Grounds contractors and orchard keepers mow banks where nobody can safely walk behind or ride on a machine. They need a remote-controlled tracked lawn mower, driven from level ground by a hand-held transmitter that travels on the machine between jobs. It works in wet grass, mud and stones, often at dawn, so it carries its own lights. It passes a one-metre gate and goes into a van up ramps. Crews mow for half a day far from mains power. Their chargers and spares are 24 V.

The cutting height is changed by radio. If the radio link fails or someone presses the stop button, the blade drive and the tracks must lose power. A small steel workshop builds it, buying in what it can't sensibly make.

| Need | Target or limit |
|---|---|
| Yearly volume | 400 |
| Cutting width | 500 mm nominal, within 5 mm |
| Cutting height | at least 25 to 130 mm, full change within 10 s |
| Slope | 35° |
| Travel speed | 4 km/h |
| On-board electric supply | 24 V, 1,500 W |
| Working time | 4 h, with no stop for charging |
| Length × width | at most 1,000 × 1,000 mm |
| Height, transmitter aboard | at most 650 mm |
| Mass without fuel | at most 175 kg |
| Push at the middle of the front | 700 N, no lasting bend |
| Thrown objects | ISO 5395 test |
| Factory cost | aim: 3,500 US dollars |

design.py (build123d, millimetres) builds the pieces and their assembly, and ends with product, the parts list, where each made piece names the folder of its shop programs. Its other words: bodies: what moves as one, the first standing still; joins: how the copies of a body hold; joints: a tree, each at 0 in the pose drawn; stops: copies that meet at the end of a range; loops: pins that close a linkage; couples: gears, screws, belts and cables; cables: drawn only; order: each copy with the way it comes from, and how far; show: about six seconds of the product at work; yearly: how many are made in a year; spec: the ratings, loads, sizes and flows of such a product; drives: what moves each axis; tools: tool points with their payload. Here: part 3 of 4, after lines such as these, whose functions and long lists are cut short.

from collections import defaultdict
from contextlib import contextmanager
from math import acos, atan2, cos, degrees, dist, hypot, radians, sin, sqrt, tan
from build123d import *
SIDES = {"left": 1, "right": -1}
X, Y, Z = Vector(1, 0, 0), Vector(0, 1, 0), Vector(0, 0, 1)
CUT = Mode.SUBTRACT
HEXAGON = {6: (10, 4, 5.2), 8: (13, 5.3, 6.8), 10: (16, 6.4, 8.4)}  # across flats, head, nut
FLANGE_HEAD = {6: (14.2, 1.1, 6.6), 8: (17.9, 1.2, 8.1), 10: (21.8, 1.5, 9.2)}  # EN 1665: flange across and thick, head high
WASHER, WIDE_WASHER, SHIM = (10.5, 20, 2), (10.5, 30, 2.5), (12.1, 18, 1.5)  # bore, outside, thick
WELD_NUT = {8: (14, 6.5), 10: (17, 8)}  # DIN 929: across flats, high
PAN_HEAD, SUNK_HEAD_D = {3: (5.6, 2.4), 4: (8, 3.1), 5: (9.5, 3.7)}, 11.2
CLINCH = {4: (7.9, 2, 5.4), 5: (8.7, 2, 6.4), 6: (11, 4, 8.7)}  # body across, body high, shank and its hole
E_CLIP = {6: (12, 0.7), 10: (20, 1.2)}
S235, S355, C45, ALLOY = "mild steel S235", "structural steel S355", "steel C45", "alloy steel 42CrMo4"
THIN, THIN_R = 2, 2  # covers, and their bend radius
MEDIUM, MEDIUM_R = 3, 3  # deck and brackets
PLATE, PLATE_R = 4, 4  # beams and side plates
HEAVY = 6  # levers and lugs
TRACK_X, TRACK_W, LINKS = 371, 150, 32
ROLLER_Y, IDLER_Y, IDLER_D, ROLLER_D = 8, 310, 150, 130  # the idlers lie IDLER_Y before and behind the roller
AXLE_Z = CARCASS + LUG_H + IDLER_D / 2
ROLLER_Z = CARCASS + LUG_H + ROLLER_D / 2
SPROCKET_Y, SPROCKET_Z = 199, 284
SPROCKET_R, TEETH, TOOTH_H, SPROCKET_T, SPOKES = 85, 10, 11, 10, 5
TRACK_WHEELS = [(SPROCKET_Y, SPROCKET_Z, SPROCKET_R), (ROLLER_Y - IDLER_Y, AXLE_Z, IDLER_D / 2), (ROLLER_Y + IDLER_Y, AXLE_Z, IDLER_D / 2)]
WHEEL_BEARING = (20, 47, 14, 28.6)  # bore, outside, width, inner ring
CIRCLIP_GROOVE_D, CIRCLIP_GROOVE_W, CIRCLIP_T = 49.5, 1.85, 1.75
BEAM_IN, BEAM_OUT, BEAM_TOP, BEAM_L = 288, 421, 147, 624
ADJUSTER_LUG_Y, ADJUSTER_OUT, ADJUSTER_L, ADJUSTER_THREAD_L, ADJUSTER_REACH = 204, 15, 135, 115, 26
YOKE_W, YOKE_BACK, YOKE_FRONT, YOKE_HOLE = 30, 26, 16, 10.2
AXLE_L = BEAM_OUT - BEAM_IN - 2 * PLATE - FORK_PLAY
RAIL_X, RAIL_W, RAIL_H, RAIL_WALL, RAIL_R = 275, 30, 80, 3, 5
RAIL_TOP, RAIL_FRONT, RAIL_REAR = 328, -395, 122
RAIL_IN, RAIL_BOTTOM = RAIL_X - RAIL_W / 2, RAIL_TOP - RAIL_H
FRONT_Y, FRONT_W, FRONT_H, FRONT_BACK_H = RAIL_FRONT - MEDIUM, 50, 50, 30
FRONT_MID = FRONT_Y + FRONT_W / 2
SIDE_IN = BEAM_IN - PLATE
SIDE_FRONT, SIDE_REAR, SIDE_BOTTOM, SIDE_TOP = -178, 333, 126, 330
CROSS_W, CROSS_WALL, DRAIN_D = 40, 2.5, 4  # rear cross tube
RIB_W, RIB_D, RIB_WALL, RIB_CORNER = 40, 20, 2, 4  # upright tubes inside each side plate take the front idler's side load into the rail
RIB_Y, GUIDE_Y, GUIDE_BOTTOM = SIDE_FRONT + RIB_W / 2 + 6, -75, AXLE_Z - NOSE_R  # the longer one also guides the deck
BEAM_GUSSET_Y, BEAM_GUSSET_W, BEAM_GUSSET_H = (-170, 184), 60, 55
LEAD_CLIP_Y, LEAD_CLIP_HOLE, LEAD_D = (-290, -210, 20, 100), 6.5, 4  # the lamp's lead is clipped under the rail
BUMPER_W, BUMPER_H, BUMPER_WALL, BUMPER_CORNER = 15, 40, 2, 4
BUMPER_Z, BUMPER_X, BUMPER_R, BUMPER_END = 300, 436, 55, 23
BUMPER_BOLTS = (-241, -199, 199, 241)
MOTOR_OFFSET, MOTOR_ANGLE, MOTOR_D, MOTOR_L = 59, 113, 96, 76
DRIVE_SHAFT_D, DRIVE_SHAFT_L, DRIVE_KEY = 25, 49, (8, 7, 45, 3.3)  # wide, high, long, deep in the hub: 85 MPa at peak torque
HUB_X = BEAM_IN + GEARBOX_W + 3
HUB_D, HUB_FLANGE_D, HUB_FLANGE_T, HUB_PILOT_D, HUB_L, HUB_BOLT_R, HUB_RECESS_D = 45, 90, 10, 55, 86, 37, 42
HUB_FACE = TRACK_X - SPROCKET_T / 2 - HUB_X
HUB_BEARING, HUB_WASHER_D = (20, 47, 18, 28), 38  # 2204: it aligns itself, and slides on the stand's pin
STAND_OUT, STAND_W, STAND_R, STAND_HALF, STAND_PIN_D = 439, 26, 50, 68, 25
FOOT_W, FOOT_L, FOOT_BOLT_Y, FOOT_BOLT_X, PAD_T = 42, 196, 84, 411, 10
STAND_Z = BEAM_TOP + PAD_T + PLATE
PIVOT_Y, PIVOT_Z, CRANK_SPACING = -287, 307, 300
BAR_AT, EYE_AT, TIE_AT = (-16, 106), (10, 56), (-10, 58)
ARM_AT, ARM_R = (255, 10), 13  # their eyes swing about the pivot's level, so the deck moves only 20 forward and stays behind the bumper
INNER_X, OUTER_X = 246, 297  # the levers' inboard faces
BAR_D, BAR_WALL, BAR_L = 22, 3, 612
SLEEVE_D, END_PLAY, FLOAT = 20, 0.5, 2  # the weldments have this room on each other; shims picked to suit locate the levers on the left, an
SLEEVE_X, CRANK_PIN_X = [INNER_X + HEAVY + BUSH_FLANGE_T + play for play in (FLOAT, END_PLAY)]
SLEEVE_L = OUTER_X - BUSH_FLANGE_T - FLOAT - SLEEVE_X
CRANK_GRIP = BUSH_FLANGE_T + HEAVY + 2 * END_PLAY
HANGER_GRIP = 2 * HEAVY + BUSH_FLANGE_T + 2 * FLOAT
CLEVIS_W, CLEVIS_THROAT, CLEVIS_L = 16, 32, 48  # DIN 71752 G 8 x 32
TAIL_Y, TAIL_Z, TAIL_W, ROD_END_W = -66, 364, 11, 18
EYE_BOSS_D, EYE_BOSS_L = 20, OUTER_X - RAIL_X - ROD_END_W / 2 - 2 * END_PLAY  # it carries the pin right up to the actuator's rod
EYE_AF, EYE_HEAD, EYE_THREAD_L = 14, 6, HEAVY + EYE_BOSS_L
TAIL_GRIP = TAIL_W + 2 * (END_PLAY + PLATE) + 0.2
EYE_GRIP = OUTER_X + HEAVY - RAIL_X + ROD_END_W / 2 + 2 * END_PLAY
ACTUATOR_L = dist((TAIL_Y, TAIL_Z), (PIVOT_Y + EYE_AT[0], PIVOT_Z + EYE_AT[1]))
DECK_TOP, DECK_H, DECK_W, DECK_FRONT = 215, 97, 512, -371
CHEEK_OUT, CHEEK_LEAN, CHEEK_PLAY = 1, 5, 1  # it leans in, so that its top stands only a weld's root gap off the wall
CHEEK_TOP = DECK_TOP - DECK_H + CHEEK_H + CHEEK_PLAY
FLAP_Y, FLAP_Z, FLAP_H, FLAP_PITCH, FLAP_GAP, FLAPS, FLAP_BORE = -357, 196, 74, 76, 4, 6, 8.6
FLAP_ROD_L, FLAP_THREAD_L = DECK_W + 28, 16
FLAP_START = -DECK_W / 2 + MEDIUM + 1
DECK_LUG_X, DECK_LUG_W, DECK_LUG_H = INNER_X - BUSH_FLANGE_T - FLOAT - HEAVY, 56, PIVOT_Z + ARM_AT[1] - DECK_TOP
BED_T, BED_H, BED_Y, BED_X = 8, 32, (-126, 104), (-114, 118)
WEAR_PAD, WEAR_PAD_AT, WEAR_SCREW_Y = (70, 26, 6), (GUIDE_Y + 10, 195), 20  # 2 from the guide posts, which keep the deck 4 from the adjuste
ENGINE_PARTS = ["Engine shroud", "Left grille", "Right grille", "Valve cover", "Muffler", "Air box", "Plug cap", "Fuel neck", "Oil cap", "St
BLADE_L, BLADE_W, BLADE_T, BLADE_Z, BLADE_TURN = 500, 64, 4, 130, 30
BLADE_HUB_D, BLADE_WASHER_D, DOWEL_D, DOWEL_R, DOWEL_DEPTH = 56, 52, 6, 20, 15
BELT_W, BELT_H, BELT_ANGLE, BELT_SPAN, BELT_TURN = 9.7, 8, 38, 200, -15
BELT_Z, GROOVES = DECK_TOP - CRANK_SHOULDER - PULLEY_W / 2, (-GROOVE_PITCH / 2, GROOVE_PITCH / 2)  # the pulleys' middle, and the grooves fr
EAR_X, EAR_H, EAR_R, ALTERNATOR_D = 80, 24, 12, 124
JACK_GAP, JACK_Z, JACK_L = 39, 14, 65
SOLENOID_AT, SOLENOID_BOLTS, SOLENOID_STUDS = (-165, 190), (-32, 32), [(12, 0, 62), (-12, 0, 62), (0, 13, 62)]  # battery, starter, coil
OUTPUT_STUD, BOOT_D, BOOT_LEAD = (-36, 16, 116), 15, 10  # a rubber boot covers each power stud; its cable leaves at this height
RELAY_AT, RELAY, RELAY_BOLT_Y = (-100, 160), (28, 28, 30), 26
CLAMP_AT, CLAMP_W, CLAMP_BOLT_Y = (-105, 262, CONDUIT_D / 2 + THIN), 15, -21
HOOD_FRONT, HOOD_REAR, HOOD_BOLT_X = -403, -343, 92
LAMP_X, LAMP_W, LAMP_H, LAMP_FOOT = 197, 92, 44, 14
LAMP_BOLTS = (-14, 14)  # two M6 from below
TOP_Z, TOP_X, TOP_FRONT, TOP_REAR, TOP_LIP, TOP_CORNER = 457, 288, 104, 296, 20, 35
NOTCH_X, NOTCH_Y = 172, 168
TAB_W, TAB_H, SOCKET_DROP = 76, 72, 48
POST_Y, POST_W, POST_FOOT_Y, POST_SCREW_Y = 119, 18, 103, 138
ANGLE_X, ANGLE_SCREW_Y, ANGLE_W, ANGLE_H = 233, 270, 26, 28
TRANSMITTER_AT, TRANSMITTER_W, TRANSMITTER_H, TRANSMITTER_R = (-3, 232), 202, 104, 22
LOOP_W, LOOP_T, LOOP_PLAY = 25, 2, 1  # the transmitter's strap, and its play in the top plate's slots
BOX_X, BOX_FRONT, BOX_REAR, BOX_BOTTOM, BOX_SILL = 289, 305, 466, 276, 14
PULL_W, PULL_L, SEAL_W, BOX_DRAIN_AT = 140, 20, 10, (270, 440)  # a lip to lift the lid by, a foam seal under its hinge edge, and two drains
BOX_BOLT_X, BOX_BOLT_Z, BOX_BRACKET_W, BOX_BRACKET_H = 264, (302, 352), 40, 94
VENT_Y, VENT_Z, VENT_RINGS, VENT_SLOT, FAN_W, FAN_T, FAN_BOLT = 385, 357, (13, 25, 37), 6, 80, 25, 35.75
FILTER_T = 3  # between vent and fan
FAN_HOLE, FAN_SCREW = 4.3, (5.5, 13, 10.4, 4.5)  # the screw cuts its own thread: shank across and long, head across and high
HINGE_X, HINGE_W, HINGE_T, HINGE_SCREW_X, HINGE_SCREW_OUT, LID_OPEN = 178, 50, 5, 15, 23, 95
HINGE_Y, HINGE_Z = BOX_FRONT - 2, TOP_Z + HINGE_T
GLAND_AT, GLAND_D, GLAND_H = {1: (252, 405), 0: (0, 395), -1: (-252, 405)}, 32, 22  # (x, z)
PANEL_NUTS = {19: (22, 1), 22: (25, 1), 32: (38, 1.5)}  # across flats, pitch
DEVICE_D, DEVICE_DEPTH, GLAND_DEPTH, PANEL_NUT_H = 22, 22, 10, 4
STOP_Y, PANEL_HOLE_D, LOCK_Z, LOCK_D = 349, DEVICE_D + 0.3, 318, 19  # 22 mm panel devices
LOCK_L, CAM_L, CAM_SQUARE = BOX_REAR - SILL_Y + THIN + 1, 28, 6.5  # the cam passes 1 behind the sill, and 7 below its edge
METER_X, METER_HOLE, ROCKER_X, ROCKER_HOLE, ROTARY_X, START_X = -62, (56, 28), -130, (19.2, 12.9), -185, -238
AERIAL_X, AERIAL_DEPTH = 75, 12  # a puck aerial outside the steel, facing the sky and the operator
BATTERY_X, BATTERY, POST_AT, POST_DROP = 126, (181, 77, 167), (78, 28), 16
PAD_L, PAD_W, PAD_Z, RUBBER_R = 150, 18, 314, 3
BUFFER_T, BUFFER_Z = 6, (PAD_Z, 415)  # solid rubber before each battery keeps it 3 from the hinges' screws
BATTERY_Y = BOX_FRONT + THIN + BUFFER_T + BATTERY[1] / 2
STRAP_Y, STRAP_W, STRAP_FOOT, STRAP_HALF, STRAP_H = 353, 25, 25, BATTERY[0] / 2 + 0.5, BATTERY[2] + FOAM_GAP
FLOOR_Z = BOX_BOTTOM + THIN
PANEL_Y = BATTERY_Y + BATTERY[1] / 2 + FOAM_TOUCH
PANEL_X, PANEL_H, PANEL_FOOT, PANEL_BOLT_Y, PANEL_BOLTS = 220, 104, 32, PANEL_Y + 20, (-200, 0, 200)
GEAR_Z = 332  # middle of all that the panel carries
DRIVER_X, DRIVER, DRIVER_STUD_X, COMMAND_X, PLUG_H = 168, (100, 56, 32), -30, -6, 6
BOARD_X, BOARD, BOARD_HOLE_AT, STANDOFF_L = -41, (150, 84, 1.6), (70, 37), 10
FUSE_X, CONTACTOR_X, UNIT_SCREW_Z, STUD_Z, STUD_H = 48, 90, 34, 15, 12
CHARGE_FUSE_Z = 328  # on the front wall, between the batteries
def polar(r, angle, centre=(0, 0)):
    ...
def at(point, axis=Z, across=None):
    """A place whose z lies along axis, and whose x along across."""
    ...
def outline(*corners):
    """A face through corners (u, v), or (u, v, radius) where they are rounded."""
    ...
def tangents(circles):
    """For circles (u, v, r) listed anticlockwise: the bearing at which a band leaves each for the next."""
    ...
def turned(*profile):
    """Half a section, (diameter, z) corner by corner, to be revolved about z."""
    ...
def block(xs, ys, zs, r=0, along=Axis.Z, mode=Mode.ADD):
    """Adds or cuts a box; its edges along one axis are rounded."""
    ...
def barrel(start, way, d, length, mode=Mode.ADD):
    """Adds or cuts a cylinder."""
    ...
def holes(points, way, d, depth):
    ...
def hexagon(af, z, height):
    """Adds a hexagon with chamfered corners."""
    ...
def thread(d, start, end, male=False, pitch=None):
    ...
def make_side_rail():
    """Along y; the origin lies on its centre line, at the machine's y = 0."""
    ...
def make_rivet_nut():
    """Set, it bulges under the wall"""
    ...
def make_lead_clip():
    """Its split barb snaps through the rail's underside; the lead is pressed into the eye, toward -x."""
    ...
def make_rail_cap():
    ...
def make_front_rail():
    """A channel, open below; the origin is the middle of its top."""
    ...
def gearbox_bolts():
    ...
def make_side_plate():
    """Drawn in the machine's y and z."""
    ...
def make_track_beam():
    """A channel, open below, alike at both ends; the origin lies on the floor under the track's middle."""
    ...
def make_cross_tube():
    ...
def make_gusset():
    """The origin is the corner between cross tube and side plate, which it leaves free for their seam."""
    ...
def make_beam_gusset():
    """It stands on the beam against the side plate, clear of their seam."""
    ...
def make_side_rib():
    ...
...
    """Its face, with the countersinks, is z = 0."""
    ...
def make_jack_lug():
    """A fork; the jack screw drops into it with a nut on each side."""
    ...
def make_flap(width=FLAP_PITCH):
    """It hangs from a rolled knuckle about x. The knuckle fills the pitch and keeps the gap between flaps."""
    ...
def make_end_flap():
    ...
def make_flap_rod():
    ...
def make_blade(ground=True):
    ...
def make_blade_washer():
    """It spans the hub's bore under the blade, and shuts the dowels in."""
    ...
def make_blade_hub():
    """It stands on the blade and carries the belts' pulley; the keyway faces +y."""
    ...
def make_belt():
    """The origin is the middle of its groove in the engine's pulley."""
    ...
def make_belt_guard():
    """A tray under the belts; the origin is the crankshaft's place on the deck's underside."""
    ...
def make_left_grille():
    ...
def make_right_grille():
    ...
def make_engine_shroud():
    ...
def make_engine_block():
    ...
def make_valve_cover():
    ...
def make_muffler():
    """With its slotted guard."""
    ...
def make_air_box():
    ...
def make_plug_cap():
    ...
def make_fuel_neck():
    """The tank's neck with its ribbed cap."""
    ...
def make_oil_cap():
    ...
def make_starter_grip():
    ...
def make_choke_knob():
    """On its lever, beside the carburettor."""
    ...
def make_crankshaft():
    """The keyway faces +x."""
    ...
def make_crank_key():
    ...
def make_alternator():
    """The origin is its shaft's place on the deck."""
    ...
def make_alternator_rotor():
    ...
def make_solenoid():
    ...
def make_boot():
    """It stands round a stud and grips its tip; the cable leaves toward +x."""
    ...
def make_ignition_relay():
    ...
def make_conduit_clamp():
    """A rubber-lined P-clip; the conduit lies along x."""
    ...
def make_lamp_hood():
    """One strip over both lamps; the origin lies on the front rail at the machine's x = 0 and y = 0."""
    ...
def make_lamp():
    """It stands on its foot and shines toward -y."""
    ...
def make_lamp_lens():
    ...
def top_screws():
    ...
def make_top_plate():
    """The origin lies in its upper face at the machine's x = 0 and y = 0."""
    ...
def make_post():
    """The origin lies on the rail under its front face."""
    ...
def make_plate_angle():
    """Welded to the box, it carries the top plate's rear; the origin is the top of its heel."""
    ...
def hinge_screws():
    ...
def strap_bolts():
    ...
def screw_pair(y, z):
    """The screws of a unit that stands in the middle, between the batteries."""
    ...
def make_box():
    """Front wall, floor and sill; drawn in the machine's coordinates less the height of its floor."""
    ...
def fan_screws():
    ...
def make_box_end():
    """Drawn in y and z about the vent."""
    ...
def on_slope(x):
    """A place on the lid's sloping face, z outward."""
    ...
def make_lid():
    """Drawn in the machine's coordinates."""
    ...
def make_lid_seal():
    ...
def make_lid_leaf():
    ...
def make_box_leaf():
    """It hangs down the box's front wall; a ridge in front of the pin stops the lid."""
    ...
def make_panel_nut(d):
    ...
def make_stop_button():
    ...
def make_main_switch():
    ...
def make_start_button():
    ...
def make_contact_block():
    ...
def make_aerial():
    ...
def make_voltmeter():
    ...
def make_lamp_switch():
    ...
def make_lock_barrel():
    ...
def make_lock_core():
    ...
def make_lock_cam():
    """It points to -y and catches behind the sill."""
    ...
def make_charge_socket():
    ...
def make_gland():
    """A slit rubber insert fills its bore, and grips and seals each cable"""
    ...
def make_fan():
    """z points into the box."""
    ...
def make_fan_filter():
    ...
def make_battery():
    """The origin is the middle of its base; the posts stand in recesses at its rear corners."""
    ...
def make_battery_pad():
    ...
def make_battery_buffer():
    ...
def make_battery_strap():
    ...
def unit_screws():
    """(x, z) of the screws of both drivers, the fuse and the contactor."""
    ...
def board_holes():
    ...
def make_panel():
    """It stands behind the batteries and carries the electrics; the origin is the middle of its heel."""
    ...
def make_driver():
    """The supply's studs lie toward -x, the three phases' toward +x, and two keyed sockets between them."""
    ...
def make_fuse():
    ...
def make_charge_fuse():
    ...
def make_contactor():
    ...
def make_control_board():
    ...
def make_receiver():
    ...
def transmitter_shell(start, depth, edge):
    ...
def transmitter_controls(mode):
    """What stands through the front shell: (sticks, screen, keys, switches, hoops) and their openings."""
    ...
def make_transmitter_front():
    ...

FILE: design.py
def make_transmitter_back():
    with BuildPart() as back:
        add(transmitter_shell(8, 16, 6))
        block((-62, 62), (23, 25), (14, 90), 4, Axis.Y, CUT)
        holes([(x, 24, z) for x, zs in ((-88, (26, 78)), (0, (9, 95)), (88, (26, 78))) for z in zs], -Y, 6, 4)  # the shells' screws
        transmitter_controls(Mode.ADD)
        for s in (1, -1):
            barrel((s * 70, -18, 54), -Y, 20, 6)
            barrel((s * 70, -18, 54), -Y, 7, 28)
            for x in (44, 58, 72):
                barrel((s * x, -26, 88), (0, -1, 0.3), 4, 12)
            with BuildLine() as hoop:
                FilletPolyline((s * 88, -28, 14), (s * 88, -66, 14), (s * 88, -66, 90), (s * 88, -28, 90), radius=14)
            with BuildSketch(Plane.XZ.offset(28)):
                with Locations((s * 88, 14)):
                    Circle(3.5)
            sweep(path=hoop.wire())
    return back.part


def make_transmitter_strap():
    """Closed round the transmitter and under the top plate; the origin is the middle of the transmitter's foot."""
    with BuildPart() as strap:
        with BuildSketch(Plane.XZ):
            for t, mode in ((LOOP_T, Mode.ADD), (0, CUT)):
                x, low, high = TRANSMITTER_W / 2 + t, -THIN - t, TRANSMITTER_H + t
                add(outline((-x, low, LOOP_PLAY + t), (x, low, LOOP_PLAY + t), (x, high, TRANSMITTER_R + t), (-x, high, TRANSMITTER_R + t)), mode=mode)
        extrude(amount=LOOP_W / 2, both=True)
    return strap.part


# Standard parts


def make_bolt(d, length):
    with BuildPart() as bolt:
        hexagon(HEXAGON[d][0], 0, HEXAGON[d][1])
        revolve(turned((0, 0), (d, 0), (d, 0.6 - length), (d - 1.2, -length), (0, -length)))
    return bolt.part


def make_flange_bolt(d, length):
    """Teeth under the flange lock it against the engine's shaking."""
    across, thick, high = FLANGE_HEAD[d]
    with BuildPart() as bolt:
        hexagon(HEXAGON[d][0], 0, high)
        revolve(turned((0, 2 * thick), (HEXAGON[d][0] - 1, 2 * thick), (across, thick), (across, 0), (d, 0), (d, 0.6 - length), (d - 1.2, -length), (0, -length)))
    return bolt.part


def make_weld_nut(d):
    af, height = WELD_NUT[d]
    with BuildPart() as nut:
        hexagon(af, 0, height)
        holes([(0, 0, 0)], Z, d, height)
    return nut.part


def make_nut(d, locking=False):
    af, _, height = HEXAGON[d]
    with BuildPart() as nut:
        hexagon(af, 0, height)
        if locking:
            revolve(turned((0, height), (0.94 * af, height), (0.8 * af, height + 0.3 * d), (0, height + 0.3 * d)))
        holes([(0, 0, 0)], Z, d, 2 * height)
    return nut.part


def make_ring(bore, outside, height):
    with BuildPart() as ring:
        revolve(turned((bore, 0), (outside, 0), (outside, height), (bore, height)))
    return ring.part

def make_pan_screw(d, length):
    across, high = PAN_HEAD[d]
    with BuildPart() as screw:
        revolve(turned((0, high), (0.6 * across, high), (across, 0.45 * high), (across, 0), (d, 0), (d, 0.4 - length), (d - 0.8, -length), (0, -length)))
        with BuildSketch(Plane.XY.offset(high)):
            Rectangle(d, d / 4)
            Rectangle(d / 4, d)
        extrude(amount=-high / 2, mode=CUT)
    return screw.part


def make_fan_screw():
    d, length, across, high = FAN_SCREW
    with BuildPart() as screw:
        revolve(turned((0, high), (0.6 * across, high), (across, 0.45 * high), (across, 0), (d, 0), (d, 0.8 * d - length), (0.2 * d, -length), (0, -length)))
        with BuildSketch(Plane.XY.offset(high)):
            Rectangle(d, d / 4)
            Rectangle(d / 4, d)
        extrude(amount=-high / 2, mode=CUT)
    return screw.part


def make_countersunk_screw(length):
    with BuildPart() as screw:
        revolve(turned((0, 0), (SUNK_HEAD_D, 0), (5, -3.1), (5, 0.5 - length), (4, -length), (0, -length)))
        with BuildSketch():
            RegularPolygon(1.5, 6, major_radius=False)
        extrude(amount=-2.2, mode=CUT)
    return screw.part


def make_clinch_nut(d):
    across, high, shank = CLINCH[d]
    with BuildPart() as nut:
        revolve(turned((d, -0.9), (shank, -0.9), (shank, 0), (across, 0), (across, high), (d, high)))
    return nut.part


def make_e_clip(groove):
    """It opens toward -x."""
    outside, t = E_CLIP[groove]
    with BuildPart() as clip:
        with BuildSketch():
            Circle(outside / 2)
            Circle(groove / 2, mode=CUT)
            with Locations((-outside / 2, 0)):
                Rectangle(outside, 0.85 * groove, mode=CUT)
        extrude(amount=t)
    return clip.part


def make_circlip():
    with BuildPart() as clip:
        with BuildSketch():
            Circle(CIRCLIP_GROOVE_D / 2)
            Circle(CIRCLIP_GROOVE_D / 2 - 4, mode=CUT)
            with Locations((CIRCLIP_GROOVE_D / 2, 0)):
                Rectangle(12, 12, mode=CUT)
        extrude(amount=CIRCLIP_T)
    return clip.part


def make_inner_ring(bearing):
    return make_ring(bearing[0], bearing[3], bearing[2])


def make_outer_ring(bearing):
    return make_ring(bearing[3] + 0.1, bearing[1], bearing[2])


def make_dowel():
    with BuildPart() as dowel:
        revolve(turned((0, 0), (DOWEL_D - 1.2, 0), (DOWEL_D, 0.6), (DOWEL_D, 15.4), (DOWEL_D - 1.2, 16), (0, 16)))
    return dowel.part


# The build, step by step. Each step records the copy's place, its body, its joins and its way in.

places, bodies, joins, steps = defaultdict(list), defaultdict(list, frame=[]), [], [[]]


def copy(piece, place, body="frame", **joined):
    """Names a copy; joined gives the copies that it is welded, pressed or otherwise joined to."""
    places[piece].append(place)
    name = f"{piece}-{len(places[piece])}"
    bodies[body].append(name)
    for how, others in joined.items():
        joins.extend([name, other, how] for other in ([others] if isinstance(others, str) else others))
    return name


def put(names, way=None, travel=60, **words):
    step = {"put": [names] if isinstance(names, str) else names, **words}
    if way is not None:
        step.update({"from": [round(v, 4) for v in Vector(way)], "travel": travel})
    steps[-1].append(step)
    return names


def fit(piece, place, way=None, travel=60, body="frame", **joined):
    return put(copy(piece, place, body, **joined), way, travel)


@contextmanager
def bench(name, way=None, travel=60, **words):
    """What is fitted inside is built aside, and then goes in as one."""
    steps.append([])
    yield
    group = {"group": name, "steps": steps.pop()}
    steps[-1].append(group)
    put("@" + name, way, travel, **words)


def screws(piece, points, out, body="frame", travel=45):
    """Screws that bear at these points with their heads toward out."""
    return put([copy(piece, at(p, out), body) for p in points], out, travel)


def clinch(d, sheet, points, out, body="frame"):
    put([copy(f"Clinch nut M{d}", at(p, out), body, press=sheet) for p in points], out, 20)


def mount(piece, d, place, body="frame", moving=None, behind=None):
    """A device goes through its panel from outside, and its nut or contact block on from behind."""
    out = (place * Pos(0, 0, 1)).position - place.position
    device = put([copy(piece, place, body), *([copy(moving[0], place, moving[1])] if moving else [])], out, 40)
    fit(behind or f"Panel nut M{d}", place * Pos(0, 0, -THIN) * Rot(180, 0, 0), -out, 30, body)
    return device


def upright(s, x, t, y=0, z=0):
    """The place of a plate drawn in y and z, t thick, whose inboard face lies at x on side s."""
    return at((x if s > 0 else -x - t, y, z), X, Y)


def about(s):
    """Turns a piece of the left side to side s."""
    return Rot(0, 0, 90 - 90 * s)


# 1. The frame is MIG-welded in a jig and coated; it stays on trestles until the deck is in
front_rail = fit("Front rail", Pos(0, FRONT_MID, RAIL_TOP))
put([copy("Weld nut M10", at((x, FRONT_Y + MEDIUM, BUMPER_Z), Y), weld=front_rail) for x in BUMPER_BOLTS], -Z)
put([copy("Weld nut M8", at((s * HOOD_BOLT_X, FRONT_MID, RAIL_TOP - MEDIUM), -Z), weld=front_rail) for s in (1, -1)], -Z)
rails, side_plates = {}, {}
for side, s in SIDES.items():
    rail = rails[s] = fit("Side rail", Pos(s * RAIL_X, 0, RAIL_TOP - RAIL_H / 2), s * X, weld=front_rail)
    for y, way in ((RAIL_FRONT, -Y), (RAIL_REAR, Y)):
        fit("Rail cap", at((s * RAIL_X, y, RAIL_TOP - RAIL_H / 2), way), way, weld=rail)
    fit("Pivot sleeve", at((s * SLEEVE_X, PIVOT_Y, PIVOT_Z), s * X), s * X, weld=rail)
    fit("Crank pin", at((s * CRANK_PIN_X, PIVOT_Y + CRANK_SPACING, PIVOT_Z), -s * X), s * X, weld=rail)
    for x in (RAIL_X - TAIL_W / 2 - END_PLAY - PLATE, RAIL_X + TAIL_W / 2 + END_PLAY):
        fit("Actuator lug", upright(s, x, PLATE, TAIL_Y, RAIL_TOP), Z, weld=rail)
    side_plates[s] = fit("Side plate", upright(s, SIDE_IN, PLATE), s * X, weld=rail)
    for piece, y in (("Side rib", RIB_Y), ("Guide post", GUIDE_Y)):
        fit(piece, Pos(s * (SIDE_IN - RIB_D / 2), y, RAIL_BOTTOM), -s * X, weld=[rail, side_plates[s]])
cross_tube = fit("Cross tube", Pos(0, SIDE_REAR - CROSS_W / 2, BOX_BOTTOM - CROSS_W / 2), Y, weld=side_plates.values())
for side, s in SIDES.items():
    fit("Box bracket", at((s * BOX_BOLT_X, BOX_FRONT, BOX_BOTTOM), -Y), Z, weld=cross_tube)
    fit("Gusset", at((s * SIDE_IN, SIDE_REAR - (CROSS_W - s * PLATE) / 2, BOX_BOTTOM - CROSS_W), -s * Y, -s * X), Y, weld=[cross_tube, side_plates[s]])
    with bench(f"{side} beam", s * X):
        beam = fit("Track beam", Pos(s * TRACK_X, ROLLER_Y, 0) * about(s), weld=side_plates[s])
        for y in (ROLLER_Y - ADJUSTER_LUG_Y, ROLLER_Y + ADJUSTER_LUG_Y):
            for x, out in ((BEAM_OUT, s), (BEAM_IN, -s)):
                fit("Adjuster lug", at((s * x, y - HEAVY / 2, AXLE_Z), Y, out * X), out * X, weld=beam)
        fit("Stand pad", about(s) * Pos(STAND_OUT - FOOT_W / 2, s * SPROCKET_Y, BEAM_TOP), Z, weld=beam)
    for y in BEAM_GUSSET_Y:
        fit("Beam gusset", at((s * BEAM_IN, y + s * PLATE / 2, BEAM_TOP), -s * Y, s * X), (s * X + Z).normalized(), 100, weld=[beam, side_plates[s]])
for s, rail in rails.items():
    fit("Rivet nut", Pos(s * RAIL_X, POST_FOOT_Y, RAIL_TOP), Z, 30, crimp=rail)
    put([copy("Lead clip", Pos(s * RAIL_X, y, RAIL_BOTTOM) * about(s), snap=rail) for y in LEAD_CLIP_Y], -Z, 30)

# 2. Wheels, adjusters, gearmotors, sprockets and tracks
WHEELS = {"front idler": ("Idler", ROLLER_Y - IDLER_Y, AXLE_Z), "roller": ("Roller", ROLLER_Y, ROLLER_Z), "rear idler": ("Idler", ROLLER_Y + IDLER_Y, AXLE_Z)}
wheels, gearmotors, sprockets, tracks = {}, {}, {}, {}
for side, s in SIDES.items():
    out = s * X
    for name, (piece, y, z) in WHEELS.items():
        body, width = f"{side} {name}", WHEEL_BEARING[2]
        with bench(body, -Z, 140):
            wheels[body] = fit(piece, at((s * TRACK_X, y, z), out), body=body)
            for x in (TRACK_X - width, TRACK_X):
                put([copy("Wheel bearing inner ring", at((s * x, y, z), out)), copy("Wheel bearing outer ring", at((s * x, y, z), out), body, press=wheels[body])], out)
            fit("Circlip", at((s * (TRACK_X + width), y, z), out), out, body=body)
            fit("Axle", at((s * (BEAM_IN + PLATE), y, z), out), -out, 100)
            fit("Axle spacer", at((s * (BEAM_IN + PLATE + AXLE_L), y, z), -out), out)
        for x, way in ((BEAM_OUT, out), (BEAM_IN, -out)):
            seat = Vector(s * x, y, z)
            if piece == "Idler":
                end = Y * ((y - ROLLER_Y) / IDLER_Y)
                rod_at = seat + way * ADJUSTER_OUT
                with bench(f"{body} adjuster {x}", end, 80):
                    yoke = fit("Yoke", at(seat, way, -end))
                    fit("Adjuster rod", at(rod_at - end * (YOKE_BACK - PLATE), -end), -end, 20, weld=yoke)
                    fit("Nut M10", at(rod_at - end * (IDLER_Y - ADJUSTER_LUG_Y - HEAVY / 2), end), -end, 80)
                fit("Nut M10", at(rod_at - end * (IDLER_Y - ADJUSTER_LUG_Y + HEAVY / 2), -end), -end, 60)
                seat += way * PLATE
            else:
                fit("Wide washer M10", at(seat, way), way, 30)
                seat += way * WIDE_WASHER[2]
            screws("Bolt M10x20", [seat], way)
    body = f"{side} sprocket"
    tooth = Vector(0, *polar(1, tangents(TRACK_WHEELS)[-1]))  # the key lies under a tooth, and this in the track's first pocket
    case_at, shaft_at = [at((s * BEAM_IN, SPROCKET_Y, SPROCKET_Z), out, way) for way in (Vector(0, *polar(1, MOTOR_ANGLE)), tooth)]
    gearmotors[side] = put([copy("Gear case", case_at), copy("Drive shaft", shaft_at, body), copy("Motor barrel", case_at), copy("Motor shield", case_at)], out, 250)
    fit("Drive key", shaft_at, tooth, 20, body)
    hub_at = shaft_at * Pos(0, 0, HUB_X - BEAM_IN)
    with bench(body, out, 120):
        hub = fit("Sprocket hub", hub_at, body=body)
        sprockets[side] = fit("Sprocket", hub_at * Pos(0, 0, HUB_FACE), out, body=body)
        screws("Bolt M8x20", [(hub_at * Pos(*p, HUB_FACE + SPROCKET_T)).position for p in hub_bolts()], out, body)
    fit("Hub washer", hub_at * Pos(0, 0, DRIVE_SHAFT_L + 1), out, body=body)
    screws("Bolt M10x30", [(hub_at * Pos(0, 0, DRIVE_SHAFT_L + 1 + HEAVY)).position], out, body)  # the key takes the torque
    bearing_at = hub_at * Pos(0, 0, HUB_L - HUB_BEARING[2])
    put([copy("Hub bearing inner ring", bearing_at), copy("Hub bearing outer ring", bearing_at, body, press=hub)], out)
    foot_at = about(s) * Pos(STAND_OUT - FOOT_W / 2, s * SPROCKET_Y, BEAM_TOP + PAD_T)
    with bench(f"{side} stand", out, 80):
        foot = fit("Stand foot", foot_at)
        face = fit("Stand face", upright(s, STAND_OUT - 1 - PLATE, PLATE, SPROCKET_Y, STAND_Z), Z, weld=foot)
        fit("Stand rim", upright(s, STAND_OUT - STAND_W, STAND_W, SPROCKET_Y, STAND_Z), Z, 140, weld=[foot, face])
        fit("Stand pin", bearing_at, -out, weld=face)
    screws("Bolt M8x12", [(foot_at * Pos(x, y, PLATE)).position for x, y, _ in foot_bolts()], Z, travel=25)
    screws("Bolt M8x20", [(s * SIDE_IN, y, z) for y, z in gearbox_bolts()], -out)  # the gearmotor lay in a cradle until its hub had found the stand's pin
    tracks[side] = put(copy("Track", Pos(s * TRACK_X, 0, 0)), in_place="wound")  # an endless band, levered on with the idlers slack

# 3. The lamps and the rear cranks
for s in (1, -1):
    lamp_at = Pos(s * LAMP_X, FRONT_MID, RAIL_TOP)
    lamp = copy("Lamp", lamp_at)
    put([lamp, copy("Lamp lens", lamp_at, glue=lamp)], Z)  # the lamp comes with its lens sealed on
screws("Bolt M6x12", [(s * LAMP_X + x, FRONT_MID, RAIL_TOP - MEDIUM) for s in (1, -1) for x in LAMP_BOLTS], -Z)
ARM_END = Vector(0, PIVOT_Y + ARM_AT[0], PIVOT_Z + ARM_AT[1])
REARWARD = Y * CRANK_SPACING
PIVOT = Vector(0, PIVOT_Y, PIVOT_Z)
for side, s in SIDES.items():
    out, body = s * X, f"{side} crank"
    with bench(body, -out, 30):
        crank = fit("Rear crank", upright(s, INNER_X, HEAVY, PIVOT_Y + CRANK_SPACING, PIVOT_Z), body=body)
        fit("Link bush", at(PIVOT + REARWARD + out * (INNER_X + HEAVY), -out), out, 20, body, press=crank)
        fit("Link bush", at(ARM_END + REARWARD + out * INNER_X, out), -out, 20, body, press=crank)
    fit("Clip 10", at(PIVOT + REARWARD + out * (CRANK_PIN_X - CRANK_GRIP), -out, Z), Z, 30)

# 4. The deck with engine, alternator, blade and flaps
ON_DECK = Pos(0, 0, DECK_TOP)
UNDER = Z * (DECK_TOP - MEDIUM)
ALTERNATOR_AT = on_belt(0, BELT_SPAN, DECK_TOP)
BACK = on_belt(0, 1)
with bench("deck", -Z, 520):
    deck = fit("Deck", ON_DECK, body="deck")
    for s in (1, -1):  # MIG-welded from outside, along both ends and the top
        cheek_at = about(s) * at((DECK_W / 2 + CHEEK_OUT, 0, CHEEK_TOP), X.rotate(Axis.Y, -CHEEK_LEAN))
        fit("Deck cheek", cheek_at, s * X, body="deck", weld=deck)
    lugs = [fit("Deck lug", upright(s, DECK_LUG_X, HEAVY, 0, DECK_TOP), Z, body="deck", weld=deck) for s in (1, -1)]
    bearers = [fit("Cross bearer", Pos(-DECK_LUG_X, y, DECK_TOP), Z, body="deck", weld=[deck, *lugs]) for y in BED_Y]
    for x in BED_X:
        fit("Long bearer", at((x + BED_T / 2, BED_Y[0] + BED_T, DECK_TOP), Z, Y), Z, body="deck", weld=[deck, *bearers])
    jack_y = BELT_SPAN - EAR_R - JACK_GAP
    fit("Jack lug", at(on_belt(-EAR_X, jack_y, DECK_TOP), -BACK, on_belt(1, 0)), Z, body="deck", weld=deck)
    clinch(6, deck, [on_belt(x, y, DECK_TOP) for x, y in guard_bolts()], Z, "deck")
    clinch(6, deck, [UNDER + p for p in deck_bolts()], -Z, "deck")
    for s in (1, -1):
        clinch(5, deck, [(s * (DECK_W / 2 - MEDIUM), y, z) for y, z in wear_screws()], -s * X, "deck")
        fit("Wear pad", at((s * (DECK_W / 2 + WEAR_PAD[2]), *WEAR_PAD_AT), s * X), s * X, body="deck")
        screws("Pad screw", [(s * (DECK_W / 2 + WEAR_PAD[2]), y, z) for y, z in wear_screws()], s * X, "deck")
    with bench("jack", Z):
        fit("Jack screw", at(on_belt(-EAR_X, BELT_SPAN - EAR_R - JACK_L, DECK_TOP + JACK_Z), -BACK), body="deck")
        for y, way in ((jack_y - HEAVY, -BACK), (jack_y, BACK)):
            fit("Nut M8", at(on_belt(-EAR_X, y, DECK_TOP + JACK_Z), way), BACK, JACK_L, "deck")
    alternator_at = Pos(ALTERNATOR_AT) * BELT_FRAME
    alternator = put([copy("Alternator", alternator_at, "deck"), copy("Alternator rotor", alternator_at, "alternator")], Z, 150)
    screws("Bolt M8x20", [UNDER + on_belt(s * EAR_X, BELT_SPAN) for s in (1, -1)], -Z, "deck")
    shaft_at = ON_DECK * Rot(0, 0, 90 + BLADE_TURN)
    engine = put([copy("Engine block", ON_DECK, "deck"), copy("Crankshaft", shaft_at, "blade"), *[copy(part, ON_DECK, "deck") for part in ENGINE_PARTS]], Z, 220)
    screws("Bolt M8x20", [UNDER + p for p in engine_bolts()], -Z, "deck")
    solenoid = fit("Solenoid", Pos(*SOLENOID_AT, DECK_TOP), Z, body="deck")
    fit("Ignition relay", Pos(*RELAY_AT, DECK_TOP), Z, body="deck")
    fit("Conduit clamp", Pos(*CLAMP_AT[:2], DECK_TOP), Z, body="deck")
    screws("Bolt M6x10", [Z * (DECK_TOP + THIN) + p for p in deck_bolts()], Z, "deck")
    battery_stud, starter_stud, coil_stud = [Vector(*SOLENOID_AT, DECK_TOP) + point for point in SOLENOID_STUDS]
    output_stud = (alternator_at * Pos(OUTPUT_STUD)).position
    for point, way, owner in ((battery_stud, X, solenoid), (starter_stud, -Y, solenoid), (output_stud, -X, alternator[0])):
        fit("Boot", at(point - Z * BOOT_LEAD, Z, way), Z, 20, "deck", press=owner)
    fit("Crank key", shaft_at, (*polar(1, 90 + BLADE_TURN), 0), 20, "blade")
    blade_at = Pos(0, 0, BLADE_Z) * Rot(0, 0, BLADE_TURN)
    with bench("blade hub", -Z, 100):
        blade_hub = fit("Blade hub", blade_at * Pos(0, 0, BLADE_T), body="blade")
        put([copy("Dowel", blade_at * Pos(s * DOWEL_R, 0, 0), "blade", press=blade_hub) for s in (1, -1)], -Z, 30)
    # endless bands, laid on with the alternator swung in, the upper one first
    belts = [put(copy("Belt", Pos(0, 0, BELT_Z + groove) * BELT_FRAME, "deck"), in_place="wound") for groove in GROOVES[::-1]]
    fit("Belt guard", Pos(UNDER) * BELT_FRAME, -Z, 100, "deck")
    screws("Bolt M6x10", [UNDER + on_belt(x, y, -THIN) for x, y in guard_bolts()], -Z, "deck")
    blade = fit("Blade", blade_at, -Z, body="blade")
    fit("Blade washer", at((0, 0, BLADE_Z), -Z), -Z, body="blade")
    screws("Bolt M10x30", [(0, 0, BLADE_Z - BLADE_T)], -Z, "blade")  # the blade's drag tightens it
    flaps = [fit("Flap" if k < FLAPS else "End flap", Pos(FLAP_START + k * FLAP_PITCH, FLAP_Y, FLAP_Z), -Z, 100, f"flap {k + 1}") for k in range(FLAPS + 1)]
    fit("Flap rod", at((-FLAP_ROD_L / 2, FLAP_Y, FLAP_Z), X), X, FLAP_ROD_L, "deck")
    for s in (1, -1):
        fit("Lock nut M8", at((s * DECK_W / 2, FLAP_Y, FLAP_Z), s * X), s * X, 30, "deck")  # run up only to touch, so that the flaps swing

# 5. Levers, pins, actuators and tie rods
with bench("levers", Z, 220):
    bar = fit("Cross bar", Pos(PIVOT + (0, *BAR_AT)), body="levers")
    levers = {(piece, s): fit(piece, upright(s, x, HEAVY, PIVOT_Y, PIVOT_Z), s * X, 80, "levers", weld=bar)
              for piece, x in (("Inner lever", INNER_X), ("Outer lever", OUTER_X)) for s in (1, -1)}
    for s in (1, -1):
        fit("Eye boss", at(PIVOT + (s * OUTER_X, *EYE_AT), -s * X), -s * X, 12, "levers", weld=levers["Outer lever", s])
    for s in (1, -1):
        out = s * X
        fit("Bar plug", at(PIVOT + (s * BAR_L / 2, *BAR_AT), out), out, 20, "levers", press=bar)
        fit("Link bush", at(PIVOT + out * (INNER_X + HEAVY), -out), out, 12, "levers", press=levers["Inner lever", s])
        fit("Link bush", at(PIVOT + out * OUTER_X, out), -out, 12, "levers", press=levers["Outer lever", s])
        fit("Link bush", at(ARM_END + out * INNER_X, out), -out, 20, "levers", press=levers["Inner lever", s])
TAIL, EYE, TIE = Vector(0, TAIL_Y, TAIL_Z), PIVOT + (0, *EYE_AT), PIVOT + (0, *TIE_AT)
STROKE_WAY = (EYE - TAIL).normalized()
TIE_X = INNER_X + HEAVY / 2
actuators = {}
for x in (SLEEVE_X - SHIM[2], SLEEVE_X + SLEEVE_L):
    put(copy("Shim", at(PIVOT + X * x, X)), path=[[0, -45, 0], [0, 0, 180]])
for side, s in SIDES.items():
    out = s * X
    fit("Pivot bolt", at(PIVOT + out * (OUTER_X + HEAVY + END_PLAY), -out), out, 90)
    for piece, x in (("Washer M10", INNER_X - END_PLAY), ("Lock nut M10", INNER_X - END_PLAY - WASHER[2])):
        put(copy(piece, at(PIVOT + out * x, -out)), path=[[-s * 30, 0, 0], [0, 50, 0], [0, 0, 200]])
    for end in (ARM_END, ARM_END + REARWARD):
        head = end + out * (DECK_LUG_X - SHIM[2])
        with bench(f"{side} hanger {end.Y:.0f}", -out, 30):
            fit("Hanger pin", at(head, out), body="deck")
            fit("Shim", at(head, out), out, 30, "deck")
        fit("Clip 10", at(head + out * HANGER_GRIP, out, Z), Z, 22, "deck")
    tail_at = at(TAIL + out * RAIL_X, X.cross(-STROKE_WAY), STROKE_WAY)
    actuators[side] = put([copy("Actuator case", tail_at, f"{side} actuator"), copy("Actuator rod", tail_at * Pos(ACTUATOR_L, 0, 0), f"{side} actuator rod")], Z, 100)
    fork = TAIL_W / 2 + END_PLAY + PLATE
    fit("Tail pin", at(TAIL + out * (RAIL_X + fork), -out), out, 40)
    fit("Clip 6", at(TAIL + out * (RAIL_X + fork - TAIL_GRIP), -out, Y), Y, 30)
    fit("Eye pin", at(EYE + out * (OUTER_X + HEAVY), -out), out, 60, "levers")  # with thread locker
    fit("Clip 6", at(EYE + out * (OUTER_X + HEAVY - EYE_GRIP), -out, Z), Z, 20, "levers")
    body, front = f"{side} tie rod", TIE + out * TIE_X
    ends = ((front, Y), (front + REARWARD, -Y))
    with bench(body, path=[[0, 0, 25], [0, 40, 0], [0, 0, 120]]):
        fit("Tie rod", at(front + Y * CLEVIS_THROAT, Y), body=body)
        for pin, way in ends:
            fit("Nut M8", at(pin + way * CLEVIS_L, way), -way, 40, body)
            fit("Clevis", at(pin, out, way), -way, 40, body)
    for pin, way in ends:
        put(copy("Clevis pin", at(pin - out * CLEVIS_W / 2, out), body), path=[[-s * 24, 0, 0], [0, 40, 0], [0, 0, 200]])
        fit("Clip 6", at(pin + out * (CLEVIS_W / 2 + 0.2), out, Z), Z, 20, body)

# 6. The rear box and the electrics; screws of M5 and under go in with thread locker
PANEL_FACE = PANEL_Y + THIN
BOARD_AT = at((BOARD_X, PANEL_Y + STANDOFF_L, GEAR_Z), Y)
with bench("box", Y, 200):
    box = fit("Box", Pos(0, 0, BOX_BOTTOM))
    for s in (1, -1):
        fit("Box end", upright(s, BOX_X, THIN, VENT_Y, VENT_Z), s * X, weld=box)
    angles = [fit("Plate angle", Pos(s * ANGLE_X, BOX_FRONT, TOP_Z - THIN), -Y, weld=box) for s in (1, -1)]
    for s, angle in zip((1, -1), angles):
        clinch(6, angle, [(s * ANGLE_X, ANGLE_SCREW_Y, TOP_Z - THIN - MEDIUM)], -Z)
    clinch(6, box, [(x, y, BOX_BOTTOM) for x, y in strap_bolts()], -Z)
    clinch(5, box, [(x, BOX_FRONT + THIN, HINGE_Z - HINGE_SCREW_OUT) for x in hinge_screws()], Y)
    clinch(4, box, screw_pair(BOX_FRONT, CHARGE_FUSE_Z), -Y)
    fit("Charge fuse", at((0, BOX_FRONT + THIN, CHARGE_FUSE_Z), Y), Y)
    screws("Screw M4x6", screw_pair(BOX_FRONT + 2 * THIN, CHARGE_FUSE_Z), Y)
    for x, z in GLAND_AT.values():
        mount("Gland", GLAND_D, at((x, BOX_FRONT, z), -Y))
    put([copy("Battery buffer", at((s * BATTERY_X, BOX_FRONT + THIN, z), Y), glue=box) for s in (1, -1) for z in BUFFER_Z], Y, 200)
screws("Bolt M8x12", [(s * BOX_BOLT_X, BOX_FRONT + THIN, z) for s in (1, -1) for z in BOX_BOLT_Z], Y)
for s in (1, -1):
    fit("Fan filter", at((s * BOX_X, VENT_Y, VENT_Z), -s * X), Z, 150)
    fit("Fan", at((s * (BOX_X - FILTER_T), VENT_Y, VENT_Z), -s * X), Z, 150)  # the left one blows in, the right one out
    screws("Fan screw", [(s * (BOX_X + THIN), y, z) for y, z in fan_screws()], s * X, travel=20)
for side, s in SIDES.items():
    fit("Battery", Pos(s * BATTERY_X, BATTERY_Y, FLOOR_Z), Z, 200)
    with bench(f"{side} strap", Z, 200):
        strap = fit("Battery strap", Pos(s * BATTERY_X, STRAP_Y, FLOOR_Z))
        fit("Battery pad", at((s * BATTERY_X, STRAP_Y, FLOOR_Z + STRAP_H), -Z), Y, glue=strap)
screws("Bolt M6x10", [(x, y, FLOOR_Z + THIN) for x, y in strap_bolts()], Z)
with bench("panel", Z, 200):
    panel = fit("Panel", Pos(0, PANEL_Y, FLOOR_Z))
    clinch(4, panel, [(x, PANEL_Y, z) for x, z in unit_screws()], -Y)
    clinch(6, panel, [(x, PANEL_BOLT_Y, FLOOR_Z + THIN) for x in PANEL_BOLTS], Z)
    clinch(4, panel, screw_pair(PANEL_FACE, GEAR_Z), Y)
    fit("Receiver", at((0, PANEL_Y, GEAR_Z), -Y), -Y)
    screws("Screw M4x6", screw_pair(PANEL_Y - THIN, GEAR_Z), -Y)
    board_points = [Vector(BOARD_X + x, PANEL_Y, GEAR_Z + z) for x, z in board_holes()]
    put([copy("Standoff", at(p, Y), press=panel) for p in board_points], -Y, 20)
    put([copy("Battery pad", at((s * BATTERY_X, PANEL_Y, PAD_Z), -Y), glue=panel) for s in (1, -1)], -Y)
    for piece, x in (("Driver", DRIVER_X), ("Driver", -DRIVER_X), ("Fuse", FUSE_X), ("Contactor", CONTACTOR_X)):
        fit(piece, at((x, PANEL_FACE, GEAR_Z), Y, (x, 0, 0)), Y)
    screws("Screw M4x6", [(x, PANEL_FACE + THIN, z) for x, z in unit_screws()], Y)
    fit("Control board", BOARD_AT, Y)
    screws("Screw M3x6", [p + Y * (STANDOFF_L + BOARD[2]) for p in board_points], Y)
screws("Bolt M6x10", [(x, PANEL_BOLT_Y, BOX_BOTTOM) for x in PANEL_BOLTS], -Z)
with bench("lid", Z, 220):
    lid = fit("Lid", Location(), body="lid")
    clinch(5, lid, [(x, HINGE_Y + HINGE_SCREW_OUT, TOP_Z - THIN) for x in hinge_screws()], -Z, "lid")
    slope = on_slope(0) * Pos(0, 0, 1)
    outward = slope.position - on_slope(0).position
    for piece, place in (("Stop button", at((0, STOP_Y, TOP_Z), Z, Y)), ("Main switch", on_slope(ROTARY_X)), ("Start button", on_slope(START_X))):
        mount(piece, DEVICE_D, place, "lid", behind="Contact block")
    mount("Aerial", LOCK_D, on_slope(AERIAL_X), "lid")
    fit("Lid seal", at((0, BOX_FRONT + SEAL_W / 2, TOP_Z - THIN), -Z), -Z, 20, "lid", glue=lid)
    fit("Voltmeter", on_slope(METER_X), outward, body="lid", snap=lid)
    fit("Lamp switch", on_slope(ROCKER_X), outward, body="lid", snap=lid)
    mount("Lock barrel", LOCK_D, at((0, BOX_REAR, LOCK_Z), Y, -X), "lid", ("Lock core", "lock"))
    fit("Lock cam", at((0, BOX_REAR - LOCK_L - 0.1, LOCK_Z), Y, -X), -Y, 20, "lock")
    screws("Screw M4x6", [(0, BOX_REAR - LOCK_L - 0.1 - THIN, LOCK_Z)], -Y, "lock")
hinges = [put([copy("Box leaf", Pos(s * HINGE_X, HINGE_Y, HINGE_Z)), copy("Lid leaf", Pos(s * HINGE_X, HINGE_Y, HINGE_Z), "lid")], Z) for s in (1, -1)]
screws("Hinge screw", [(x, BOX_FRONT - HINGE_T, HINGE_Z - HINGE_SCREW_OUT) for x in hinge_screws()], -Y, travel=20)
screws("Hinge screw", [(x, HINGE_Y + HINGE_SCREW_OUT, TOP_Z + HINGE_T) for x in hinge_screws()], Z, "lid")

# 7. Hood, bumper, top plate and transmitter
fit("Lamp hood", Pos(0, 0, RAIL_TOP), -Y, 100)
screws("Bolt M8x12", [(s * HOOD_BOLT_X, FRONT_MID, RAIL_TOP + THIN) for s in (1, -1)], Z)
with bench("bumper", -Y, 120):
    bumper_at = Pos(0, FRONT_Y - BUMPER_W / 2, BUMPER_Z)
    bumper = fit("Bumper", bumper_at)
    put([copy("Bumper sleeve", at((x, FRONT_Y - BUMPER_WALL, BUMPER_Z), -Y)) for x in BUMPER_BOLTS], -Y, 30)
    put([copy("Bumper plug", bumper_at * at((s * BUMPER_X, BUMPER_R + BUMPER_END, 0), Y), press=bumper) for s in (1, -1)], Y, 30)
screws("Bolt M10x30", [(x, FRONT_Y - BUMPER_W, BUMPER_Z) for x in BUMPER_BOLTS], -Y)
for side, s in SIDES.items():
    with bench(f"{side} post", Z, 150):
        post = fit("Post", Pos(s * RAIL_X, POST_Y, RAIL_TOP))
        clinch(6, post, [(s * RAIL_X, POST_SCREW_Y, TOP_Z - THIN - MEDIUM)], -Z)
screws("Bolt M6x16", [(s * RAIL_X, POST_FOOT_Y, RAIL_TOP + MEDIUM) for s in (1, -1)], Z)
SOCKET_AT = Vector(-NOTCH_X - TAB_W / 2, TOP_FRONT, TOP_Z - SOCKET_DROP)
with bench("top plate", Z, 120):
    top_plate = fit("Top plate", Pos(0, 0, TOP_Z))
    mount("Charge socket", DEVICE_D, at(SOCKET_AT, -Y))
screws("Bolt M6x10", [(x, y, TOP_Z) for x, y in top_screws()], Z)
put([copy("Transmitter front", Pos(*TRANSMITTER_AT, TOP_Z), rests=top_plate), copy("Transmitter back", Pos(*TRANSMITTER_AT, TOP_Z))], Z)
put(copy("Transmitter strap", Pos(*TRANSMITTER_AT, TOP_Z)), in_place="wound")  # threaded through the top plate's slots and closed on itself by hand


def copies(piece, shape):
    return [place * shape for place in places[piece]]


if __name__ == "__main__":
    assembly = Compound(children=[
        *copies("Front rail", make_front_rail()),  # Front rail
        *copies("Side rail", make_side_rail()),  # Side rail
        *copies("Rail cap", make_rail_cap()),  # Rail cap
        *copies("Pivot sleeve", make_pivot_sleeve()),  # Pivot sleeve
        *copies("Crank pin", make_crank_pin()),  # Crank pin
        *copies("Actuator lug", make_actuator_lug()),  # Actuator lug

        *copies("Side plate", make_side_plate()),  # Side plate
        *copies("Cross tube", make_cross_tube()),  # Cross tube
        *copies("Gusset", make_gusset()),  # Gusset
        *copies("Beam gusset", make_beam_gusset()),  # Beam gusset
        *copies("Side rib", make_side_rib()),  # Side rib
        *copies("Guide post", make_guide_post()),  # Guide post
        *copies("Box bracket", make_box_bracket()),  # Box bracket
        *copies("Track beam", make_track_beam()),  # Track beam
        *copies("Adjuster lug", make_adjuster_lug()),  # Adjuster lug
        *copies("Stand pad", make_stand_pad()),  # Stand pad
        *copies("Idler", make_idler()),  # Idler
        *copies("Roller", make_roller()),  # Roller
        *copies("Axle", make_axle()),  # Axle
        *copies("Axle spacer", make_axle_spacer()),  # Axle spacer
        *copies("Yoke", make_yoke()),  # Yoke
        *copies("Adjuster rod", make_adjuster_rod()),  # Adjuster rod
        *copies("Sprocket hub", make_sprocket_hub()),  # Sprocket hub
        *copies("Sprocket", make_sprocket()),  # Sprocket
        *copies("Hub washer", make_hub_washer()),  # Hub washer
        *copies("Stand foot", make_stand_foot()),  # Stand foot
        *copies("Stand face", make_stand_face()),  # Stand face
        *copies("Stand rim", make_stand_rim()),  # Stand rim
        *copies("Stand pin", make_stand_pin()),  # Stand pin
        *copies("Rear crank", make_rear_crank()),  # Rear crank
        *copies("Deck", make_deck()),  # Deck
        *copies("Deck cheek", make_deck_cheek()),  # Deck cheek
        *copies("Deck lug", make_deck_lug()),  # Deck lug
        *copies("Cross bearer", make_cross_bearer()),  # Cross bearer
        *copies("Long bearer", make_long_bearer()),  # Long bearer
        *copies("Wear pad", make_wear_pad()),  # Wear pad
        *copies("Jack lug", make_jack_lug()),  # Jack lug
        *copies("Blade hub", make_blade_hub()),  # Blade hub
        *copies("Belt guard", make_belt_guard()),  # Belt guard
        *copies("Blade", make_blade()),  # Blade
        *copies("Blade washer", make_blade_washer()),  # Blade washer
        *copies("Flap", make_flap()),  # Flap
        *copies("End flap", make_end_flap()),  # End flap
        *copies("Flap rod", make_flap_rod()),  # Flap rod
        *copies("Cross bar", make_cross_bar()),  # Cross bar
        *copies("Inner lever", make_inner_lever()),  # Inner lever
        *copies("Outer lever", make_outer_lever()),  # Outer lever
        *copies("Pivot bolt", make_pivot_bolt()),  # Pivot bolt
        *copies("Hanger pin", make_hanger_pin()),  # Hanger pin
        *copies("Eye boss", make_eye_boss()),  # Eye boss
        *copies("Eye pin", make_eye_pin()),  # Eye pin
        *copies("Tie rod", make_tie_rod()),  # Tie rod
        *copies("Box", make_box()),  # Box
        *copies("Box end", make_box_end()),  # Box end
        *copies("Plate angle", make_plate_angle()),  # Plate angle
        *copies("Battery strap", make_battery_strap()),  # Battery strap
        *copies("Battery pad", make_battery_pad()),  # Battery pad
        *copies("Battery buffer", make_battery_buffer()),  # Battery buffer
        *copies("Panel", make_panel()),  # Panel
        *copies("Control board", make_control_board()),  # Control board
        *copies("Lid", make_lid()),  # Lid
        *copies("Lid seal", make_lid_seal()),  # Lid seal
        *copies("Lamp hood", make_lamp_hood()),  # Lamp hood
        *copies("Bumper", make_bumper()),  # Bumper
        *copies("Bumper sleeve", make_bumper_sleeve()),  # Bumper sleeve
        *copies("Post", make_post()),  # Post
        *copies("Top plate", make_top_plate()),  # Top plate
        *copies("Track", make_track()),  # Track
        *copies("Gear case", make_gear_case()),  # Gear case
        *copies("Motor barrel", make_motor_barrel()),  # Motor barrel
        *copies("Motor shield", make_motor_shield()),  # Motor shield
        *copies("Drive shaft", make_drive_shaft()),  # Drive shaft
        *copies("Drive key", make_drive_key()),  # Drive key
        *copies("Engine block", make_engine_block()),  # Engine block
        *copies("Crankshaft", make_crankshaft()),  # Crankshaft
        *copies("Engine shroud", make_engine_shroud()),  # Engine shroud
        *copies("Left grille", make_left_grille()),  # Left grille
        *copies("Right grille", make_right_grille()),  # Right grille
        *copies("Valve cover", make_valve_cover()),  # Valve cover
        *copies("Muffler", make_muffler()),  # Muffler
        *copies("Air box", make_air_box()),  # Air box
        *copies("Plug cap", make_plug_cap()),  # Plug cap
        *copies("Fuel neck", make_fuel_neck()),  # Fuel neck
        *copies("Oil cap", make_oil_cap()),  # Oil cap
        *copies("Starter grip", make_starter_grip()),  # Starter grip
        *copies("Choke knob", make_choke_knob()),  # Choke knob
        *copies("Crank key", make_crank_key()),  # Crank key
        *copies("Alternator", make_alternator()),  # Alternator
        *copies("Alternator rotor", make_alternator_rotor()),  # Alternator rotor
        *copies("Solenoid", make_solenoid()),  # Solenoid
        *copies("Boot", make_boot()),  # Boot
        *copies("Ignition relay", make_ignition_relay()),  # Ignition relay
        *copies("Conduit clamp", make_conduit_clamp()),  # Conduit clamp
        *copies("Belt", make_belt()),  # Belt
        *copies("Actuator case", make_actuator_case()),  # Actuator case
        *copies("Actuator rod", make_actuator_rod()),  # Actuator rod
        *copies("Link bush", make_link_bush()),  # Link bush
        *copies("Clevis", make_clevis()),  # Clevis
        *copies("Clevis pin", make_clevis_pin()),  # Clevis pin
        *copies("Tail pin", make_tail_pin()),  # Tail pin
        *copies("Bar plug", make_bar_plug()),  # Bar plug
        *copies("Bumper plug", make_bumper_plug()),  # Bumper plug
        *copies("Battery", make_battery()),  # Battery
        *copies("Driver", make_driver()),  # Driver
        *copies("Fuse", make_fuse()),  # Fuse
        *copies("Charge fuse", make_charge_fuse()),  # Charge fuse
        *copies("Contactor", make_contactor()),  # Contactor
        *copies("Receiver", make_receiver()),  # Receiver
        *copies("Aerial", make_aerial()),  # Aerial
        *copies("Fan", make_fan()),  # Fan
        *copies("Fan filter", make_fan_filter()),  # Fan filter
        *copies("Gland", make_gland()),  # Gland
        *copies("Stop button", make_stop_button()),  # Stop button
        *copies("Main switch", make_main_switch()),  # Main switch
        *copies("Start button", make_start_button()),  # Start button
        *copies("Contact block", make_contact_block()),  # Contact block
        *copies("Voltmeter", make_voltmeter()),  # Voltmeter
        *copies("Lamp switch", make_lamp_switch()),  # Lamp switch
        *copies("Lock barrel", make_lock_barrel()),  # Lock barrel
        *copies("Lock core", make_lock_core()),  # Lock core
        *copies("Lock cam", make_lock_cam()),  # Lock cam
        *copies("Box leaf", make_box_leaf()),  # Box leaf
        *copies("Lid leaf", make_lid_leaf()),  # Lid leaf
        *copies("Charge socket", make_charge_socket()),  # Charge socket
        *copies("Lamp", make_lamp()),  # Lamp
        *copies("Lamp lens", make_lamp_lens()),  # Lamp lens
        *copies("Transmitter front", make_transmitter_front()),  # Transmitter front
        *copies("Transmitter back", make_transmitter_back()),  # Transmitter back
        *copies("Transmitter strap", make_transmitter_strap()),  # Transmitter strap
        *copies("Circlip", make_circlip()),  # Circlip
        *copies("Dowel", make_dowel()),  # Dowel
        *copies("Wheel bearing inner ring", make_inner_ring(WHEEL_BEARING)),  # Wheel bearing inner ring
        *copies("Wheel bearing outer ring", make_outer_ring(WHEEL_BEARING)),  # Wheel bearing outer ring
        *copies("Hub bearing inner ring", make_inner_ring(HUB_BEARING)),  # Hub bearing inner ring
        *copies("Hub bearing outer ring", make_outer_ring(HUB_BEARING)),  # Hub bearing outer ring
        *copies("Bolt M6x10", make_flange_bolt(6, 10)),  # Bolt M6x10
        *copies("Bolt M6x12", make_flange_bolt(6, 12)),  # Bolt M6x12
        *copies("Bolt M6x16", make_flange_bolt(6, 16)),  # Bolt M6x16
        *copies("Bolt M8x12", make_flange_bolt(8, 12)),  # Bolt M8x12
        *copies("Bolt M8x20", make_flange_bolt(8, 20)),  # Bolt M8x20
        *copies("Bolt M10x20", make_flange_bolt(10, 20)),  # Bolt M10x20
        *copies("Bolt M10x30", make_flange_bolt(10, 30)),  # Bolt M10x30
        *copies("Jack screw", make_bolt(8, JACK_L)),  # Jack screw
        *copies("Screw M3x6", make_pan_screw(3, 6)),  # Screw M3x6
        *copies("Screw M4x6", make_pan_screw(4, 6)),  # Screw M4x6
        *copies("Fan screw", make_fan_screw()),  # Fan screw
        *copies("Hinge screw", make_countersunk_screw(10)),  # Hinge screw
        *copies("Pad screw", make_countersunk_screw(12)),  # Pad screw
        *copies("Nut M8", make_nut(8)),  # Nut M8
        *copies("Nut M10", make_nut(10)),  # Nut M10
        *copies("Lock nut M8", make_nut(8, locking=True)),  # Lock nut M8
        *copies("Lock nut M10", make_nut(10, locking=True)),  # Lock nut M10
        *copies("Panel nut M19", make_panel_nut(LOCK_D)),  # Panel nut M19
        *copies("Panel nut M22", make_panel_nut(DEVICE_D)),  # Panel nut M22
        *copies("Panel nut M32", make_panel_nut(GLAND_D)),  # Panel nut M32
        *copies("Weld nut M8", make_weld_nut(8)),  # Weld nut M8
        *copies("Weld nut M10", make_weld_nut(10)),  # Weld nut M10
        *copies("Rivet nut", make_rivet_nut()),  # Rivet nut
        *copies("Lead clip", make_lead_clip()),  # Lead clip
        *copies("Clinch nut M4", make_clinch_nut(4)),  # Clinch nut M4
        *copies("Clinch nut M5", make_clinch_nut(5)),  # Clinch nut M5
        *copies("Clinch nut M6", make_clinch_nut(6)),  # Clinch nut M6
        *copies("Washer M10", make_ring(*WASHER)),  # Washer M10
        *copies("Wide washer M10", make_ring(*WIDE_WASHER)),  # Wide washer M10
        *copies("Shim", make_ring(*SHIM)),  # Shim
        *copies("Standoff", make_ring(3, 4.2, STANDOFF_L)),  # Standoff
        *copies("Clip 6", make_e_clip(6)),  # Clip 6
        *copies("Clip 10", make_e_clip(10)),  # Clip 10
    ])

ORANGE, BLACK, YELLOW_ZINC, ZINC = "#f29a16 paint", "black paint", "yellow zinc", "zinc steel"


def made(material, finish, *names, **words):
    return {name: {"folder": name.lower().replace(" ", "_"), "material": material, "finish": finish, **words} for name in names}


def unit(bought, parts):
    """The parts of one bought unit: (material, finish, grams), and their threads if they have any."""
    return {name: {"bought": bought, "material": p[0], "finish": p[1], "grams": p[2], **({"threads": p[3]} if p[3:] else {})} for name, p in parts.items()}


def shank(d=DEVICE_D, depth=DEVICE_DEPTH):
    return [thread(d, (0, 0, 0), (0, 0, -depth), True, PANEL_NUTS[d][1])]


def flange_bolt(size):
    d, length = map(int, size[1:].split("x"))
    return {"bought": f"serrated flange bolt EN 1665 {size}, 8.8", "material": "steel", "finish": YELLOW_ZINC, "threads": [thread(d, (0, 0, 0), (0, 0, -length), True)]}


def tapped(d, points, way, depth):
    return [thread(d, p, Vector(p) + way * depth) for p in points]


def hinge(name, on, point, axis, moves=None, **words):
    return {"name": name, "type": "hinge", "on": on, "moves": moves or name, "at": list(point), "axis": list(axis), **words}


def stroke(angle):
    """How far an actuator runs out when the levers turn by this angle."""
    return round((PIVOT + (EYE - PIVOT).rotate(Axis.X, angle) - TAIL).length - ACTUATOR_L, 1)


pieces = {
    **made(S235, ORANGE, "Front rail", "Side rail", "Rail cap", "Pivot sleeve", "Crank pin", "Actuator lug", "Side plate", "Cross tube", "Gusset", "Box bracket",
           "Beam gusset", "Side rib", "Guide post", "Track beam", "Adjuster lug", "Stand pad", "Box", "Box end", "Plate angle", "Lid"),
    **made(S355, ORANGE, "Lamp hood", "Top plate"),
    **made(S235, BLACK, "Stand foot", "Stand rim", "Stand pin", "Deck", "Deck cheek", "Deck lug", "Jack lug", "Belt guard", "Cross bearer", "Long bearer", "Flap", "End flap",
           "Cross bar", "Bumper", "Post"),
    **made(S355, BLACK, "Stand face", "Inner lever", "Rear crank"),
    **made(C45, BLACK, "Sprocket"),
    **made(S355, YELLOW_ZINC, "Yoke"),
    **made(S235, YELLOW_ZINC, "Adjuster rod"),
    **made(S235, ZINC, "Axle spacer", "Hub washer", "Bumper sleeve", "Flap rod", "Tie rod", "Battery strap", "Panel"),
    **made(C45, ZINC, "Axle", "Sprocket hub", "Blade hub", "Pivot bolt", "Hanger pin"),
    **made(ALLOY, ZINC, "Eye pin", threads=[thread(10, (0, 0, 2), (0, 0, EYE_THREAD_L), True)]),
    **made(S235, BLACK, "Eye boss", threads=tapped(10, [(0, 0, 0)], Z, EYE_BOSS_L)),
    **made(S355, BLACK, "Outer lever", threads=tapped(10, [(*EYE_AT, 0)], Z, HEAVY)),
